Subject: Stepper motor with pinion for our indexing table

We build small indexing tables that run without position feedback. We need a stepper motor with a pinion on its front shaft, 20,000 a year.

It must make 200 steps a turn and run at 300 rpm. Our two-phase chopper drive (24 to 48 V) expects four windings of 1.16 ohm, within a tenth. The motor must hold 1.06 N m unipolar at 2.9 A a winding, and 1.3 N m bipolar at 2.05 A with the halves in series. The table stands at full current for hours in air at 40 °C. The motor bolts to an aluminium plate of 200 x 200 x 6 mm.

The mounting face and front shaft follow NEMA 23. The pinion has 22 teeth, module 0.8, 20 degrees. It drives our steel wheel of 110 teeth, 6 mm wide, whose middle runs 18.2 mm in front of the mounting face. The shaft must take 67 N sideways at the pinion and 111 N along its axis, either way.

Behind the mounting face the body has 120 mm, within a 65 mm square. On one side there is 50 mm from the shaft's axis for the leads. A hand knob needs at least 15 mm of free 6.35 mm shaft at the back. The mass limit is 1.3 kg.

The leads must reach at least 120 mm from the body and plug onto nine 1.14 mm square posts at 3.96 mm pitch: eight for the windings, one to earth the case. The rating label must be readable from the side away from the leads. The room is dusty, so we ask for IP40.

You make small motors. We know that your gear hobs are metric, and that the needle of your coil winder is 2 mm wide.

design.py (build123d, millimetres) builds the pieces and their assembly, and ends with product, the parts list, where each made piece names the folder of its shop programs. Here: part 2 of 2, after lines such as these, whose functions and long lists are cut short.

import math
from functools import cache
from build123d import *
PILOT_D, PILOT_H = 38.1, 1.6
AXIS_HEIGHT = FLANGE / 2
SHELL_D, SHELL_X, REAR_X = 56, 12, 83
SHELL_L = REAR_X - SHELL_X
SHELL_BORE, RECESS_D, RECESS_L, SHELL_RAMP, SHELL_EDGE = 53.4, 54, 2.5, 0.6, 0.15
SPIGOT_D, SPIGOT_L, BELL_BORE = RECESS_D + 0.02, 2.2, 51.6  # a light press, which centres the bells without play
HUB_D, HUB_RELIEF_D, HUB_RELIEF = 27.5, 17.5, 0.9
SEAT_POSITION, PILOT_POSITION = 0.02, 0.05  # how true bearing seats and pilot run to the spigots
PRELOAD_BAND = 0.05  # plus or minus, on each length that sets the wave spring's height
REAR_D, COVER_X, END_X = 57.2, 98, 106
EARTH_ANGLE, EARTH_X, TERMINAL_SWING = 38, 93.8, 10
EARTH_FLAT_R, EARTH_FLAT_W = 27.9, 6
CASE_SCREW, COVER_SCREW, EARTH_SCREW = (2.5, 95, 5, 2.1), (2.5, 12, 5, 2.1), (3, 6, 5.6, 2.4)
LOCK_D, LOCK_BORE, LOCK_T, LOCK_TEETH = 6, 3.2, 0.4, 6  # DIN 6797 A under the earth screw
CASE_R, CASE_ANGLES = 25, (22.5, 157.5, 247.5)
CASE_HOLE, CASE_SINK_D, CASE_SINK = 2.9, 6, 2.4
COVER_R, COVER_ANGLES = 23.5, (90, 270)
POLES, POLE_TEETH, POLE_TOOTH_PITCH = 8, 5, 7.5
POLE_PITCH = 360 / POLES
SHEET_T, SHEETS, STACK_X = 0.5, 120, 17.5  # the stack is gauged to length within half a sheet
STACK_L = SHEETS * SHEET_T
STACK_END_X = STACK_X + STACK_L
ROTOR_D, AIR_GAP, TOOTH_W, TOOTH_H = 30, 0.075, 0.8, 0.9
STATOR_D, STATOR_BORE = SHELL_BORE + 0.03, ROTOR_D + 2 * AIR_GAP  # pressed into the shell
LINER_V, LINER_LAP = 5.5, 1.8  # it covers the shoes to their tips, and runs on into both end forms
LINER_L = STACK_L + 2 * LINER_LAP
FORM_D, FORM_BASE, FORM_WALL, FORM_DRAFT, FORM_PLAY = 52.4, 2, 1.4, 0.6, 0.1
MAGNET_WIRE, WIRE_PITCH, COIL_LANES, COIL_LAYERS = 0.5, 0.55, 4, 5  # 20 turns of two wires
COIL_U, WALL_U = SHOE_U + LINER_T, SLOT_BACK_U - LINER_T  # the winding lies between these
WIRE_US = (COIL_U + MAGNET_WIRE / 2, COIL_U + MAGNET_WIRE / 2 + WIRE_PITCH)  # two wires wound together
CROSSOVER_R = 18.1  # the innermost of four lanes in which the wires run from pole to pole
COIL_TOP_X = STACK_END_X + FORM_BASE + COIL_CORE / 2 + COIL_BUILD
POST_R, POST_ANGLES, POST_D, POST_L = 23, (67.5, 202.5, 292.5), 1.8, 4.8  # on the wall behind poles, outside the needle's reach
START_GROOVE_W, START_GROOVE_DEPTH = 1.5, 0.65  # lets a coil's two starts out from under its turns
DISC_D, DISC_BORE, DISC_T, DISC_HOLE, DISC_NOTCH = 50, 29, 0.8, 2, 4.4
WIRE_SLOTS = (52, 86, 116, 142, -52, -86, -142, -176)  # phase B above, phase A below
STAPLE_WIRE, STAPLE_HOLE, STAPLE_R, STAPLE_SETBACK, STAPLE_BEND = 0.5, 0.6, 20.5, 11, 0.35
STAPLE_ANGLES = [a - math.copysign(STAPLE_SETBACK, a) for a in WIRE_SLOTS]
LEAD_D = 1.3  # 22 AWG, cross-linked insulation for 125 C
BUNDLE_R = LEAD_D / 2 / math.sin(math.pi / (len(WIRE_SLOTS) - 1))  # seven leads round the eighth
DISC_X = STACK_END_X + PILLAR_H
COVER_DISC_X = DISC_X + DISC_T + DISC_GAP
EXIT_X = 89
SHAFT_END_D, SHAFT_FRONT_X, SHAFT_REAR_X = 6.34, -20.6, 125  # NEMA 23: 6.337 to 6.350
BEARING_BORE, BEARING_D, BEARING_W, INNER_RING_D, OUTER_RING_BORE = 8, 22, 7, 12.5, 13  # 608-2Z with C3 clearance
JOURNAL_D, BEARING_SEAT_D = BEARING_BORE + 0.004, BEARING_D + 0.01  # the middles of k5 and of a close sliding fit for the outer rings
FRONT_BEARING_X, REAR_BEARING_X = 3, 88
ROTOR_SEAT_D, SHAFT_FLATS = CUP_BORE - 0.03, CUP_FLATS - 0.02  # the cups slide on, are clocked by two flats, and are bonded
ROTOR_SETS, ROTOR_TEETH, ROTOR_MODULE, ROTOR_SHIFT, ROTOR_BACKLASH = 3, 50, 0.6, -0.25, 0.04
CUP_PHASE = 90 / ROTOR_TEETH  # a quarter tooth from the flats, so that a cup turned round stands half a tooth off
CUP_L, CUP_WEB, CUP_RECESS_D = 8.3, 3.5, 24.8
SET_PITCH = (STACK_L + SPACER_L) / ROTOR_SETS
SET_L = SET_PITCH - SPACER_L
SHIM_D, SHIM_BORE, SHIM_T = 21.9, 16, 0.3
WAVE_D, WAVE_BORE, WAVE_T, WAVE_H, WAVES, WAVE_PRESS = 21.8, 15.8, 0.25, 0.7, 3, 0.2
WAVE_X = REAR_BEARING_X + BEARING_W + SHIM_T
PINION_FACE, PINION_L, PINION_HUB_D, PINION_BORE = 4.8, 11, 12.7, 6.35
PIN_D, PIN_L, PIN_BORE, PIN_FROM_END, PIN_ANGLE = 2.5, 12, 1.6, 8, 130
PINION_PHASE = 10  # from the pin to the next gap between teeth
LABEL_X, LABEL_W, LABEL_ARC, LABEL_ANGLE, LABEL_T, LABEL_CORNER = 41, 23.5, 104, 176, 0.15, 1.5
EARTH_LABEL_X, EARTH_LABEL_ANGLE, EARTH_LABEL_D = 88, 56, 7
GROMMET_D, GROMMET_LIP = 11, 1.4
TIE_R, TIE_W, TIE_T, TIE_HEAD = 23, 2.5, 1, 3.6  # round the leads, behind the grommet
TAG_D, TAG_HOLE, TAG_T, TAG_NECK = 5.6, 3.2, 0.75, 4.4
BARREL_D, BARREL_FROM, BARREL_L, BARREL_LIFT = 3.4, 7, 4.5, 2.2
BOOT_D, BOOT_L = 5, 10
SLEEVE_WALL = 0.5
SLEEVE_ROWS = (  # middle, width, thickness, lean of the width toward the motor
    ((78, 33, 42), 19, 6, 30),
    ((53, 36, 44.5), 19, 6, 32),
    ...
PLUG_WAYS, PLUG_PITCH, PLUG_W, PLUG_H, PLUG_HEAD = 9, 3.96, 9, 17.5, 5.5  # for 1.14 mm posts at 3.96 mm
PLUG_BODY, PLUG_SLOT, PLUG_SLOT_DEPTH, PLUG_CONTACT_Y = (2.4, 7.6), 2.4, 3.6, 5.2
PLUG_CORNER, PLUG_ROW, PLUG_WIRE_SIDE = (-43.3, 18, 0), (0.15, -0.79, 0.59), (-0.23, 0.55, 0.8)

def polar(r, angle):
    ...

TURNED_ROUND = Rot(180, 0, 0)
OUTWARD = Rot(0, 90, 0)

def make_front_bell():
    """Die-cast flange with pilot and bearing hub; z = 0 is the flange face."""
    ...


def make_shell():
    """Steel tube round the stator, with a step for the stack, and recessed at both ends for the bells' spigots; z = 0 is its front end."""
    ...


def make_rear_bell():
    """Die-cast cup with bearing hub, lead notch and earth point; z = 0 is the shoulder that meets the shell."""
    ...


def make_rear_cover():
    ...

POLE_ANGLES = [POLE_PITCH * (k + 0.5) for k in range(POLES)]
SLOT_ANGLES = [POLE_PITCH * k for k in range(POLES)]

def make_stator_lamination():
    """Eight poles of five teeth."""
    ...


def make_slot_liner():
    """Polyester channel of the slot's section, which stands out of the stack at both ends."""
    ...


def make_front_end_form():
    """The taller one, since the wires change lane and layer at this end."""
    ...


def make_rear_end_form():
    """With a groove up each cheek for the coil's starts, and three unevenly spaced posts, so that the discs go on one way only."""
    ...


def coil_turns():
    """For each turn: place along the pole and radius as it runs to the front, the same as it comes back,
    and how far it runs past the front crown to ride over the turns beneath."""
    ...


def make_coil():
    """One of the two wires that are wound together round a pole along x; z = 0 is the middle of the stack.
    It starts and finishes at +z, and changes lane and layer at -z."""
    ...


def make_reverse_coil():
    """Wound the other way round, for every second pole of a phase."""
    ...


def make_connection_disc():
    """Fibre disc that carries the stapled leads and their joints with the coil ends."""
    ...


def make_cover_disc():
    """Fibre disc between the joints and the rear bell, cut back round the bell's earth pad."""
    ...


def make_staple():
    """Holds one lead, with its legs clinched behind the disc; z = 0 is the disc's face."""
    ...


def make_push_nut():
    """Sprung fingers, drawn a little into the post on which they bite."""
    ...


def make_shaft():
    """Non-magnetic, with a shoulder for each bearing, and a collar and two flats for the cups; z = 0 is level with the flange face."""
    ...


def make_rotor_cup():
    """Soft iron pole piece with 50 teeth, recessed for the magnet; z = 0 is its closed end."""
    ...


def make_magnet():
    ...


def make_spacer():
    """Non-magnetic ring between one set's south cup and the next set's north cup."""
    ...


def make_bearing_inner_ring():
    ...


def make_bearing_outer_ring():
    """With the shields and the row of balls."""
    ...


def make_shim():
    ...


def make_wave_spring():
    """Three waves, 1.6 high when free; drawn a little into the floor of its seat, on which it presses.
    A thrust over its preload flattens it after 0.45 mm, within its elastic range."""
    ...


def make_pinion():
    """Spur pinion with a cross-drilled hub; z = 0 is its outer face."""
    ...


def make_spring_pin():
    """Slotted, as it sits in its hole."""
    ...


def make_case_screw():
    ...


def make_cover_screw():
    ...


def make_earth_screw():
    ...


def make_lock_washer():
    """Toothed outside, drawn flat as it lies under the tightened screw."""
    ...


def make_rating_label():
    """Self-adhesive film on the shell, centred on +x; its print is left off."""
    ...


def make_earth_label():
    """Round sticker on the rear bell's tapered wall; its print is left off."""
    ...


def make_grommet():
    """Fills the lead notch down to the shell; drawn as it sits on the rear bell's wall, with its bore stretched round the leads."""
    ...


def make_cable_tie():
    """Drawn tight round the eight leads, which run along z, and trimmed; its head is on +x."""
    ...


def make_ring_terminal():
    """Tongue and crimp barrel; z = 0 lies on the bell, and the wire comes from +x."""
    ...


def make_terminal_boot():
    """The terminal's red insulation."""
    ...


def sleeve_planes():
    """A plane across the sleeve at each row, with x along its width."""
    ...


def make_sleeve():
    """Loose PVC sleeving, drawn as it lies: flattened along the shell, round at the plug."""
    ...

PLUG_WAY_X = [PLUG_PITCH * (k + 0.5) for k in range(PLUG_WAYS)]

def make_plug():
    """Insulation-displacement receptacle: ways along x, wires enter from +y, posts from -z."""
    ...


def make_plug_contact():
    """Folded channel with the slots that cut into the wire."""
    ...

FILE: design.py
# ---------------------------------------------------------------- places

AXIS = Plane((0, 0, AXIS_HEIGHT), x_dir=(0, 1, 0), z_dir=(1, 0, 0)).location


def at(x, angle=0, r=0):
    """A place x along the shaft and r out from it at that angle, with its z along the shaft."""
    return AXIS * Rot(0, 0, angle) * Pos(r, 0, x)


def point(x, angle=0, r=0):
    return at(x, angle, r).position


def cup_places():
    """All sets lie alike, north cup to the front; on the shaft's flats each south cup stands half a tooth from the north cups."""
    for x in SET_XS:
        yield at(x, PIN_ANGLE + CUP_PHASE)
        yield at(x + SET_L, PIN_ANGLE - CUP_PHASE) * TURNED_ROUND


SET_XS = [STACK_X + k * SET_PITCH for k in range(ROTOR_SETS)]
TIE_PLACE = Plane(point(EXIT_X, 0, TIE_R), x_dir=(1, 0, 0), z_dir=(0, 1, 0)).location
TERMINAL_PLACE = at(EARTH_X, EARTH_ANGLE, EARTH_FLAT_R) * OUTWARD * Rot(0, 0, -90 - TERMINAL_SWING)
PLUG_PLACE = Plane(PLUG_CORNER, x_dir=PLUG_ROW, z_dir=Vector(PLUG_ROW).cross(Vector(PLUG_WIRE_SIDE))).location


# ---------------------------------------------------------------- wiring

def cable(d, finish, points):
    """A cable on the fixed link through those points."""
    ways = [(points[min(k + 1, len(points) - 1)] - p).normalized() if k == 0 else
            (p - points[k - 1]).normalized() if k == len(points) - 1 else
            ((points[k + 1] - p).normalized() + (p - points[k - 1]).normalized()).normalized() for k, p in enumerate(points)]
    return {"d": d, "finish": finish, "through": [["stator", [round(v, 2) for v in p], [round(v, 3) for v in w]] for p, w in zip(points, ways)]}


def arc(x, r, start, end, step=15):
    count = max(1, round(abs(end - start) / step))
    return [point(x, start + (end - start) * k / count, r) for k in range(count + 1)]


def to_plug(across, through, way):
    """Through the sleeve, which hangs on the bundle, to a way of the plug; across and through place the wire in the bundle."""
    sleeve = [plane.from_local_coords((across - 3 * (k == 0), through + min(t / 2 - SLEEVE_WALL - 1.05 * LEAD_D, 1.5) * (k > 0), 0))
              for k, (plane, (_, _, t, _)) in enumerate(zip(sleeve_planes(), SLEEVE_ROWS))]
    depth = LEAD_D / 2 - PLUG_SLOT_DEPTH + 0.4
    return sleeve + [(PLUG_PLACE * Pos(PLUG_WAY_X[way], y, depth)).position for y in (PLUG_W + 0.5, PLUG_CONTACT_Y)]


def lead(k, finish, way):
    """From its staple, between the discs, through tie, grommet and sleeve to the plug."""
    side, lane = math.copysign(1, WIRE_SLOTS[k]), k % 4
    lane_r, x = STAPLE_R - STAPLE_WIRE - lane * (LEAD_D + 0.05), DISC_X + DISC_T + LEAD_D / 2
    row, column = polar(BUNDLE_R * (lane < 3 or side < 0), side * (2, 1, 3, 0)[lane] * 360 / (len(WIRE_SLOTS) - 1))
    inside = [point(x, WIRE_SLOTS[k], STAPLE_R), point(x, STAPLE_ANGLES[k], STAPLE_R)]
    if lane:
        inside += arc(x, lane_r, STAPLE_ANGLES[k] - side * (14 + 3 * lane), side * 40)
    inside.append(point(x, side * 18, lane_r - 1.6 + 0.3 * lane))  # into the discs' bay
    bundle = [Vector(EXIT_X + row, y, AXIS_HEIGHT + column) for y in (TIE_R - TIE_W / 2 - 0.5, TIE_R, BELL_BORE / 2, REAR_D / 2 + 1, REAR_D / 2 + GROMMET_LIP + 0.3)]
    bend = Vector(EXIT_X - 3.5 + row, REAR_D / 2 + 6 + row, AXIS_HEIGHT + 3.5 + column)
    return cable(LEAD_D, finish, inside + bundle + [bend] + to_plug(column, -row, way))


def earth_lead(finish, way):
    barrel = [(TERMINAL_PLACE * Pos(BARREL_FROM + s, 0, BARREL_LIFT)).position for s in (1, BOOT_L)]
    loop = [Vector(EARTH_X - 4, REAR_D / 2 + 10, AXIS_HEIGHT + 1), Vector(EARTH_X - 10, REAR_D / 2 + 9.5, AXIS_HEIGHT + 3.5)]
    return cable(LEAD_D, finish, barrel + loop + to_plug(-2.5 * LEAD_D, 0, way))


def winding_hand(poles, k):
    """1 for a coil and -1 for a reverse coil on pole k of a phase; they alternate, and one phase mirrors the other."""
    return (-1) ** k * math.copysign(1, poles[0])


def wire_end(poles, k, wire, finish, lift):
    """The way from the start or the finish of one of the two wires on pole k of a phase to lift above the end turns, and its angle there.
    A finish rises outside the coil. A start runs over the pole's crown, inside the turns, and up the groove in the cheek."""
    (_, first_r, *_), *_, (_, _, last_lane, last_r, _) = coil_turns()
    u, hand, top = WIRE_US[wire], winding_hand(poles, k), COIL_TOP_X + lift - STACK_END_X - FORM_BASE
    if finish:
        places = [(u + last_lane, -last_r, z) for z in (0, top - 1.2)] + [(u + last_lane - 0.5, -last_r, top)]
    else:
        crown = [(u, *polar(first_r, (28 + 4 * wire) * n)) for n in range(4)]
        places = crown + [(COIL_U - START_GROOVE_DEPTH / 2, (0.5 - wire) * WIRE_PITCH, z) for z in (first_r + 0.4, top - 0.8)]
        places.append((COIL_U - 0.1, (0.5 - wire) * WIRE_PITCH, top))
    way = [(at(STACK_END_X + FORM_BASE, poles[k]) * Pos(u, hand * v, z)).position for u, v, z in places]
    return way, poles[k] + hand * math.degrees(math.atan2(places[-1][1], places[-1][0]))


def coil_tail(poles, wire, finish, slot, lift):
    """From a phase's start or finish, over the end turns and up through its slot in the disc, to the stripped lead."""
    way, angle = wire_end(poles, len(poles) - 1 if finish else 0, wire, finish, lift)
    angle = slot + (angle - slot + 180) % 360 - 180
    over = arc(COIL_TOP_X + lift, STAPLE_R + wire * WIRE_PITCH, angle, slot, 5)[1:-1]
    return cable(MAGNET_WIRE, "copper", way + over + [point(DISC_X, slot, STAPLE_R), point(DISC_X + DISC_T + LEAD_D / 2, slot, STAPLE_R)])


def crossover(poles, k, wire, lift):
    """The uncut wire from the finish on pole k of a phase to the start on the next, which is wound the other way round."""
    (up, a), (down, b) = wire_end(poles, k, wire, True, lift), wire_end(poles, k + 1, wire, False, lift)
    step = math.copysign(7, b - a)
    return cable(MAGNET_WIRE, "copper", up + arc(COIL_TOP_X + lift, CROSSOVER_R + (2 * (k % 2) + wire) * WIRE_PITCH, a + step, b - step, 8) + down[::-1])


# Each phase: its poles in series, the slots of its two starts and two finishes, and how high its wires lie above the end turns
PHASES = (([67.5 - 2 * POLE_PITCH * k for k in range(4)], WIRE_SLOTS[:4], 0.3),
          ([-67.5 + 2 * POLE_PITCH * k for k in range(4)], WIRE_SLOTS[4:], 1))
COIL_POLES, REVERSE_POLES = ([a for poles, *_ in PHASES for k, a in enumerate(poles) if winding_hand(poles, k) == hand] for hand in (1, -1))
# Each lead's colour and its way in the plug, in the order of WIRE_SLOTS
LEADS = (("#2f9a4a", 4), ("#4a4442", 0), ("#f4f4f4", 7), ("#e2c4c0", 8), ("#d2201c", 6), ("#f0701c", 3), ("#141414", 2), ("#e05a50", 1))
EARTH_WAY = 5

if __name__ == "__main__":
    lamination, liner, coil, staple, push_nut = make_stator_lamination(), make_slot_liner(), make_coil(), make_staple(), make_push_nut()
    cup, magnet, spacer, inner_ring, outer_ring = make_rotor_cup(), make_magnet(), make_spacer(), make_bearing_inner_ring(), make_bearing_outer_ring()
    case_screw, cover_screw, contact, reverse_coil = make_case_screw(), make_cover_screw(), make_plug_contact(), make_reverse_coil()
    assembly = Compound(children=[
        at(SHELL_X) * make_shell(),  # Shell-1
        at(0) * make_front_bell(),  # Front bell-1
        at(REAR_X) * make_rear_bell(),  # Rear bell-1
        at(COVER_X) * make_rear_cover(),  # Rear cover-1
        *[at(STACK_X + k * SHEET_T) * lamination for k in range(SHEETS)],  # Stator lamination
        *[at(STACK_X - LINER_LAP, a) * liner for a in SLOT_ANGLES],  # Slot liner
        at(STACK_X, POLE_PITCH) * TURNED_ROUND * make_front_end_form(),  # Front end form-1
        at(STACK_END_X) * make_rear_end_form(),  # Rear end form-1
        *[at(STACK_X + STACK_L / 2, a, u) * coil for a in COIL_POLES for u in WIRE_US],  # Coil
        *[at(STACK_X + STACK_L / 2, a, u) * reverse_coil for a in REVERSE_POLES for u in WIRE_US],  # Reverse coil
        at(DISC_X) * make_connection_disc(),  # Connection disc-1
        *[at(DISC_X + DISC_T, a, STAPLE_R) * staple for a in STAPLE_ANGLES],  # Staple
        at(COVER_DISC_X) * make_cover_disc(),  # Cover disc-1
        *[at(COVER_DISC_X + DISC_T, a, POST_R) * push_nut for a in POST_ANGLES],  # Push nut
        at(0, PIN_ANGLE) * make_shaft(),  # Shaft-1
        *[place * cup for place in cup_places()],  # Rotor cup
        *[at(x + CUP_WEB) * magnet for x in SET_XS],  # Magnet
        *[at(x + SET_L) * spacer for x in SET_XS[:-1]],  # Spacer
        *[at(x) * inner_ring for x in (FRONT_BEARING_X, REAR_BEARING_X)],  # Bearing inner ring
        *[at(x) * outer_ring for x in (FRONT_BEARING_X, REAR_BEARING_X)],  # Bearing outer ring
        at(WAVE_X - SHIM_T) * make_shim(),  # Shim-1
        at(WAVE_X) * make_wave_spring(),  # Wave spring-1
        at(SHAFT_FRONT_X, PIN_ANGLE + PINION_PHASE) * make_pinion(),  # Pinion-1
        at(SHAFT_FRONT_X + PIN_FROM_END, PIN_ANGLE) * OUTWARD * make_spring_pin(),  # Spring pin-1
        *[at(CASE_SINK, a, CASE_R) * TURNED_ROUND * case_screw for a in CASE_ANGLES],  # Case screw
        *[at(END_X, a, COVER_R) * cover_screw for a in COVER_ANGLES],  # Cover screw
        at(REAR_X) * make_grommet(),  # Grommet-1
        TIE_PLACE * make_cable_tie(),  # Cable tie-1
        TERMINAL_PLACE * make_ring_terminal(),  # Ring terminal-1
        TERMINAL_PLACE * make_terminal_boot(),  # Terminal boot-1
        TERMINAL_PLACE * Pos(0, 0, TAG_T) * make_lock_washer(),  # Lock washer-1
        TERMINAL_PLACE * Pos(0, 0, TAG_T + LOCK_T) * make_earth_screw(),  # Earth screw-1
        at(LABEL_X + LABEL_W / 2, LABEL_ANGLE) * make_rating_label(),  # Rating label-1
        at(EARTH_LABEL_X, EARTH_LABEL_ANGLE) * make_earth_label(),  # Earth label-1
        Location() * make_sleeve(),  # Sleeve-1
        PLUG_PLACE * make_plug(),  # Plug-1
        *[PLUG_PLACE * Pos(x, PLUG_CONTACT_Y, 0) * contact for x in PLUG_WAY_X],  # Plug contact
    ])

    def copies(name, count):
        return [f"{name}-{k + 1}" for k in range(count)]

    def put(names, way, travel):
        return {"put": [names] if isinstance(names, str) else names, "from": [round(v, 4) for v in way], "travel": travel}

    def outward(angle):
        return [0, *polar(1, angle)]

    def spot(d, z, angle=90):
        """A point of a round piece, on the diameter d."""
        return [round(v, 4) for v in (*polar(d / 2, angle), z)]

    def bell_bands(shoulder, spigot, seat, floor, *more):
        """Places along a bell's z: its shoulder, a point of its spigot and of its bearing seat, and that seat's floor."""
        return {"datums": [spot((SPIGOT_D + SHELL_D) / 2, shoulder), spot(SPIGOT_D, spigot)],
                "features": [{"at": spot(SPIGOT_D, spigot), "size": "js6"},
                             {"at": spot(BEARING_SEAT_D, seat), "size": "JS6", "position": SEAT_POSITION},
                             {"at": spot((BEARING_D + HUB_RELIEF_D) / 2, floor), "place": PRELOAD_BAND}, *more]}

    FRONT, REAR = [-1, 0, 0], [1, 0, 0]
    sheets, liners = copies("Stator lamination", SHEETS), copies("Slot liner", POLES)
    coils = copies("Coil", POLES) + copies("Reverse coil", POLES)
    cups, magnets, spacers = copies("Rotor cup", 2 * ROTOR_SETS), copies("Magnet", ROTOR_SETS), copies("Spacer", ROTOR_SETS - 1)
    rotor_parts = [name for k in range(ROTOR_SETS) for name in (cups[2 * k], magnets[k], cups[2 * k + 1], *spacers[k:k + 1])]
    staples, push_nuts, contacts = copies("Staple", len(WIRE_SLOTS)), copies("Push nut", len(POST_ANGLES)), copies("Plug contact", PLUG_WAYS)
    pinion_middle = list(point(SHAFT_FRONT_X + PINION_FACE / 2))
    PLUG_NAME = "IDC receptacle MTA-156, 9 ways at 3.96 mm, 22 AWG, 7 A"
    TERMINAL_NAME = "insulated ring terminal M3, 22-18 AWG"

    product = {
        "name": "SLO-SYN M063 stepping motor with pinion",
        "yearly": 20000,
        "pieces": {
            "Shell": {"folder": "shell", "material": "mild steel S235", "finish": "#3f8fd2 paint"},
            "Front bell": {"folder": "front_bell", "material": "aluminium A380", "finish": "aluminium"},
            "Rear bell": {"folder": "rear_bell", "material": "aluminium A380", "finish": "#94979e aluminium"},
            "Rear cover": {"folder": "rear_cover", "material": "aluminium A380", "finish": "#8b8e92 aluminium"},
            # to EN 10106, bought annealed and with a weldable C5 coat on both faces
            "Stator lamination": {"folder": "stator_lamination", "material": "electrical steel M400-50A", "finish": "steel"},
            "Slot liner": {"folder": "slot_liner", "material": "PET", "finish": "#efe9d8 plastic"},
            "Front end form": {"folder": "front_end_form", "material": "PA6-GF30", "finish": "#e6dcc0 plastic"},
            "Rear end form": {"folder": "rear_end_form", "material": "PA6-GF30", "finish": "#e6dcc0 plastic"},
            "Coil": {"folder": "coil", "material": "copper", "finish": "copper", "flexible": True},
            "Reverse coil": {"folder": "reverse_coil", "material": "copper", "finish": "copper", "flexible": True},
            "Connection disc": {"folder": "connection_disc", "material": "card", "finish": "#8a4a34 plastic"},
            "Cover disc": {"folder": "cover_disc", "material": "card", "finish": "#8a4a34 plastic"},
            "Staple": {"bought": "tinned wire staple 0.5 x 2.3 x 3.7", "material": "steel", "finish": "tin", "grams": 0.01, "set": True},
            "Push nut": {"bought": "push-on retainer for a 1.8 mm stud", "material": "spring steel", "finish": "blackened steel", "grams": 0.02, "flexible": True},
            "Shaft": {"folder": "shaft", "material": "stainless steel 303", "finish": "stainless steel"},
            "Rotor cup": {"folder": "rotor_cup", "material": "mild steel S235", "finish": "steel"},
            "Magnet": {"bought": "Alnico 5 ring magnet 24 x 12.2 x 11, axial, ground faces", "material": "steel", "finish": "dark grey steel", "grams": 27},
            "Spacer": {"folder": "spacer", "material": "aluminium 6061-T6", "finish": "aluminium"},
            "Bearing inner ring": {"bought": "BEARING 608"},
            "Bearing outer ring": {"bought": "BEARING 608"},
            "Shim": {"bought": "shim washer DIN 988 16 x 22 x 0.3", "material": "spring steel", "finish": "steel", "grams": 0.4},
            "Wave spring": {"bought": "wave spring washer for a 608 bearing, 21.8 x 15.8 x 0.25, 1.6 free, 37 N at 0.7", "material": "spring steel",
                            "finish": "blackened steel", "grams": 0.35, "flexible": True},
            "Pinion": {"folder": "pinion", "material": "stainless steel 420", "finish": "stainless steel"},
            "Spring pin": {"bought": "slotted spring pin ISO 8752 2.5 x 12", "material": "spring steel", "finish": "blackened steel", "grams": 0.25},
            # case and cover screws are set with a medium thread locker
            "Case screw": {"bought": "motor tie screw M2.5 x 95, cross-recessed pan head, 4.8", "material": "steel", "finish": "#b3a23c zinc", "grams": 3.9,
                           "threads": [{"male": True, "d": CASE_SCREW[0], "pitch": 0.45, "from": [0, 0, 12 - CASE_SCREW[1]], "to": [0, 0, -CASE_SCREW[1]]}]},
            "Cover screw": {"bought": "ISO7045 M2.5x12", "finish": "zinc steel"},
            "Earth screw": {"bought": "ISO7045 M3x6", "finish": "#3f6a66 zinc"},
            "Lock washer": {"bought": "toothed lock washer DIN 6797 A 3.2", "material": "spring steel", "finish": "zinc steel", "grams": 0.05},
            "Grommet": {"bought": "slide-in rubber grommet for an 8 mm notch, bore 3.6", "material": "rubber", "finish": "black rubber", "grams": 0.4},
            "Cable tie": {"bought": "cable tie 2.5 x 100, heat-stabilised, 80 N", "material": "PA6", "finish": "#e8e4d8 plastic", "grams": 0.1, "flexible": True},
            "Ring terminal": {"bought": TERMINAL_NAME, "material": "copper", "finish": "tin", "grams": 0.6},
            "Terminal boot": {"bought": TERMINAL_NAME, "material": "PVC", "finish": "#d8304e plastic", "grams": 0.15},
            "Rating label": {"folder": "rating_label", "material": "PET", "finish": "white plastic"},
            "Earth label": {"bought": "self-adhesive earth label, 7 mm", "material": "PET", "finish": "#9aa0ac plastic", "grams": 0.01},
            "Sleeve": {"bought": "PVC cable sleeving 12.7 x 0.5, 115 long", "material": "PVC", "finish": "#1c2028 plastic", "grams": 3, "flexible": True},
            "Plug": {"bought": PLUG_NAME, "material": "PA6", "finish": "#c4140f plastic", "grams": 3},
            "Plug contact": {"bought": PLUG_NAME, "material": "phosphor bronze", "finish": "tin", "grams": 0.25},
        },
        "bodies": {
            "stator": ["Shell-1"],
            "rotor": ["Shaft-1", *rotor_parts, *copies("Bearing inner ring", 2), "Pinion-1", "Spring pin-1"],
        },
        "joins": [
            *([a, b, "weld"] for a, b in zip(sheets, sheets[1:])),  # four laser seams along the stack
            *([sheet, "Shell-1", "press"] for sheet in sheets),
            *([name, "Connection disc-1", "stake"] for name in staples),  # clinched
            *([name, "Rear end form-1", "clamp"] for name in push_nuts),
            ["Front bell-1", "Shell-1", "press"], ["Rear bell-1", "Shell-1", "press"],
            *([name, "Shaft-1", "press"] for name in copies("Bearing inner ring", 2)),
            *([name, "Shaft-1", "glue"] for name in rotor_parts),  # heat-cured epoxy for 150 C
            ["Spring pin-1", "Pinion-1", "press"], ["Spring pin-1", "Shaft-1", "press"],  # 2.8 across when free
            ["Rating label-1", "Shell-1", "glue"], ["Earth label-1", "Rear bell-1", "glue"],
        ],
        "joints": [{"name": "shaft", "type": "hinge", "on": "stator", "moves": "rotor", "at": list(point(FRONT_BEARING_X + BEARING_W / 2)), "axis": REAR}],
        "drives": [{"joint": "shaft", "by": [sheets[SHEETS // 2 + 8], cups[3]], "rated": 1.06, "peak": 1.3, "speed": 1800, "brake": False}],
        "tools": [{"on": "Pinion-1", "at": pinion_middle, "payload_kg": 6.8}],  # the rated overhung load
        # Supply: the host's two-phase chopper drive, 24 to 48 V; the host's fuse guards it and its stop circuit cuts it.
        # Four windings of 1.16 ohm, each on four alternate poles, reach it by 22 AWG leads and the plug (7 A a way). Start and finish:
        # A red and black, A' orange and red-white, B green and white, B' black-white and white-red.
        # The host links black to orange and white to black-white. Unipolar, these links are the centre taps: 2.9 A, 1.06 N m.
        # Bipolar, the halves are in series and the drive is set to 2.05 A: 1.3 N m. Either way the windings lose 19.5 W.
        # For full current without pause the flange is bolted to metal that cools like a 200 x 200 x 6 aluminium plate, which keeps
        # the windings under 105 C in air at 40 C; without it the drive cuts the current to 70 % at standstill, and runs half the time.
        # Earth: green-yellow, from the plug to the screw on the rear bell. No brake, encoder or sensor is fitted.
        "cables": [
            *(lead(k, f"{colour} plastic", way) for k, (colour, way) in enumerate(LEADS)),
            earth_lead("#c8d83c plastic", EARTH_WAY),
            *(coil_tail(poles, k % 2, k > 1, slot, lift) for poles, slots, lift in PHASES for k, slot in enumerate(slots)),
            *(crossover(poles, k, wire, lift) for poles, _, lift in PHASES for wire in (0, 1) for k in range(len(poles) - 1)),
        ],
        # Each fit is drawn at the middle of its band. The bands keep the press fits tight and the rotor free in its air gap
        "tolerances": {
            "Front bell": bell_bands(SHELL_X, SHELL_X + SPIGOT_L / 2, FRONT_BEARING_X + BEARING_W / 2, FRONT_BEARING_X,
                                     {"at": spot(PILOT_D, -PILOT_H / 2), "size": "js8", "position": PILOT_POSITION}),
            "Rear bell": bell_bands(0, -SPIGOT_L / 2, REAR_BEARING_X + BEARING_W / 2 - REAR_X, WAVE_X + WAVE_H - REAR_X),
            "Shell": {"datums": [spot(RECESS_D, RECESS_L / 2), spot((RECESS_D + SHELL_D) / 2, 0)],
                      "features": [*({"at": spot(RECESS_D, z), "size": "JS6"} for z in (RECESS_L / 2, SHELL_L - RECESS_L / 2)),
                                   {"at": spot(SHELL_BORE, SHELL_L / 2), "size": "JS6"},
                                   {"at": spot((RECESS_D + SHELL_D) / 2, SHELL_L), "place": PRELOAD_BAND}]},
            "Stator lamination": {"features": [{"at": spot(STATOR_D, SHEET_T / 2, POLE_PITCH), "size": "js6"},
                                               {"at": spot(STATOR_BORE, SHEET_T / 2, POLE_ANGLES[0]), "size": "JS5"}]},
            "Rotor cup": {"features": [{"at": spot(ROTOR_D, CUP_L / 2, 2 * CUP_PHASE), "size": "js5"}]},
            "Shaft": {"features": [*({"at": spot(JOURNAL_D, x + BEARING_W / 2), "size": "js5"} for x in (FRONT_BEARING_X, REAR_BEARING_X)),
                                   *({"at": spot(SHAFT_END_D, x), "size": "js5"} for x in (-PILOT_H, END_X)),
                                   *({"at": spot((JOURNAL_D + ROTOR_SEAT_D) / 2, x), "place": PRELOAD_BAND}
                                     for x in (FRONT_BEARING_X + BEARING_W, REAR_BEARING_X))]},
        },
        "order": [
            {"group": "stack", "steps": [{"put": [sheets[0]]}, *(put(sheet, REAR, 5) for sheet in sheets[1:])]},
            {"group": "stapled disc", "steps": [{"put": ["Connection disc-1"]}, put(staples, REAR, 5)]},
            {"group": "rotor", "steps": [
                {"put": ["Shaft-1"]},
                *(put(name, REAR, 115) for name in rotor_parts),  # held against the collar until the epoxy has cured, then ground on the journals, true within 0.01
                put(["Bearing inner ring-1", "Bearing outer ring-1"], FRONT, 35),
                put(["Bearing inner ring-2", "Bearing outer ring-2"], REAR, 40),
            ]},
            {"put": ["Shell-1"]},
            put("@stack", REAR, 75),  # bare, by a flat ram, down to the step; its bore is then finished true to the shell's recesses within 0.01
            put("Front end form-1", FRONT, 15),
            put(liners, REAR, LINER_L + 10),
            put("Rear end form-1", REAR, 15),
            *({"put": [name], "in_place": "wound"} for name in coils),  # then varnished and baked, with the bore masked
            put("@stapled disc", REAR, 12),
            put("Cover disc-1", REAR, 10),
            put(push_nuts, REAR, 6),
            put("Grommet-1", outward(0), 12),  # drawn down over the leads
            {"put": ["Cable tie-1"], "in_place": "tied"},
            put("Rear bell-1", REAR, 20),  # its notch slides over the grommet
            put("Wave spring-1", FRONT, 95),
            put("Shim-1", FRONT, 95),
            put("@rotor", FRONT, 120),
            put("Front bell-1", FRONT, 40),
            put(copies("Case screw", len(CASE_ANGLES)), FRONT, 105),
            # the closed motor now goes into a charging solenoid, whose one pulse saturates all three magnets the same way
            put("Rear cover-1", REAR, 30),
            put(copies("Cover screw", len(COVER_ANGLES)), REAR, 15),
            put("Pinion-1", FRONT, 15),
            put("Spring pin-1", outward(PIN_ANGLE), 16),
            put(["Ring terminal-1", "Terminal boot-1"], outward(EARTH_ANGLE), 10),
            put("Lock washer-1", outward(EARTH_ANGLE), 10),
            put("Earth screw-1", outward(EARTH_ANGLE), 10),
            put("Rating label-1", outward(LABEL_ANGLE), 15),
            put("Earth label-1", outward(EARTH_LABEL_ANGLE), 5),
            {"put": ["Sleeve-1"], "in_place": "threaded"},  # over the nine leads, before the plug
            put(["Plug-1", *contacts], FRONT, 30),
        ],
        "show": [
            {"move": {"shaft": 90}, "seconds": 0.6},
            {"move": {"shaft": 180}, "seconds": 0.6},
            {"move": {"shaft": 270}, "seconds": 0.6},
            {"move": {"shaft": 360}, "seconds": 0.6},
            {"move": {"shaft": 1080}, "seconds": 2, "steady": True},
            {"move": {"shaft": 720}, "seconds": 1.6},
        ],
        "spec": {
            "grams": 1150,
            "mates": [["Front bell-1", "NEMA 23"]],
            # the tooth force at peak torque, which exceeds the rated 67 N overhung; the rated thrust; the peak torque
            "loads": [{"on": "Pinion-1", "newtons": 157, "way": [0, 0, -1], "at": pinion_middle},
                      {"on": "Shaft-1", "newtons": 111, "way": REAR, "at": list(point(SHAFT_FRONT_X))},
                      {"joint": "shaft", "newton_metres": 1.3}],
        },
    }
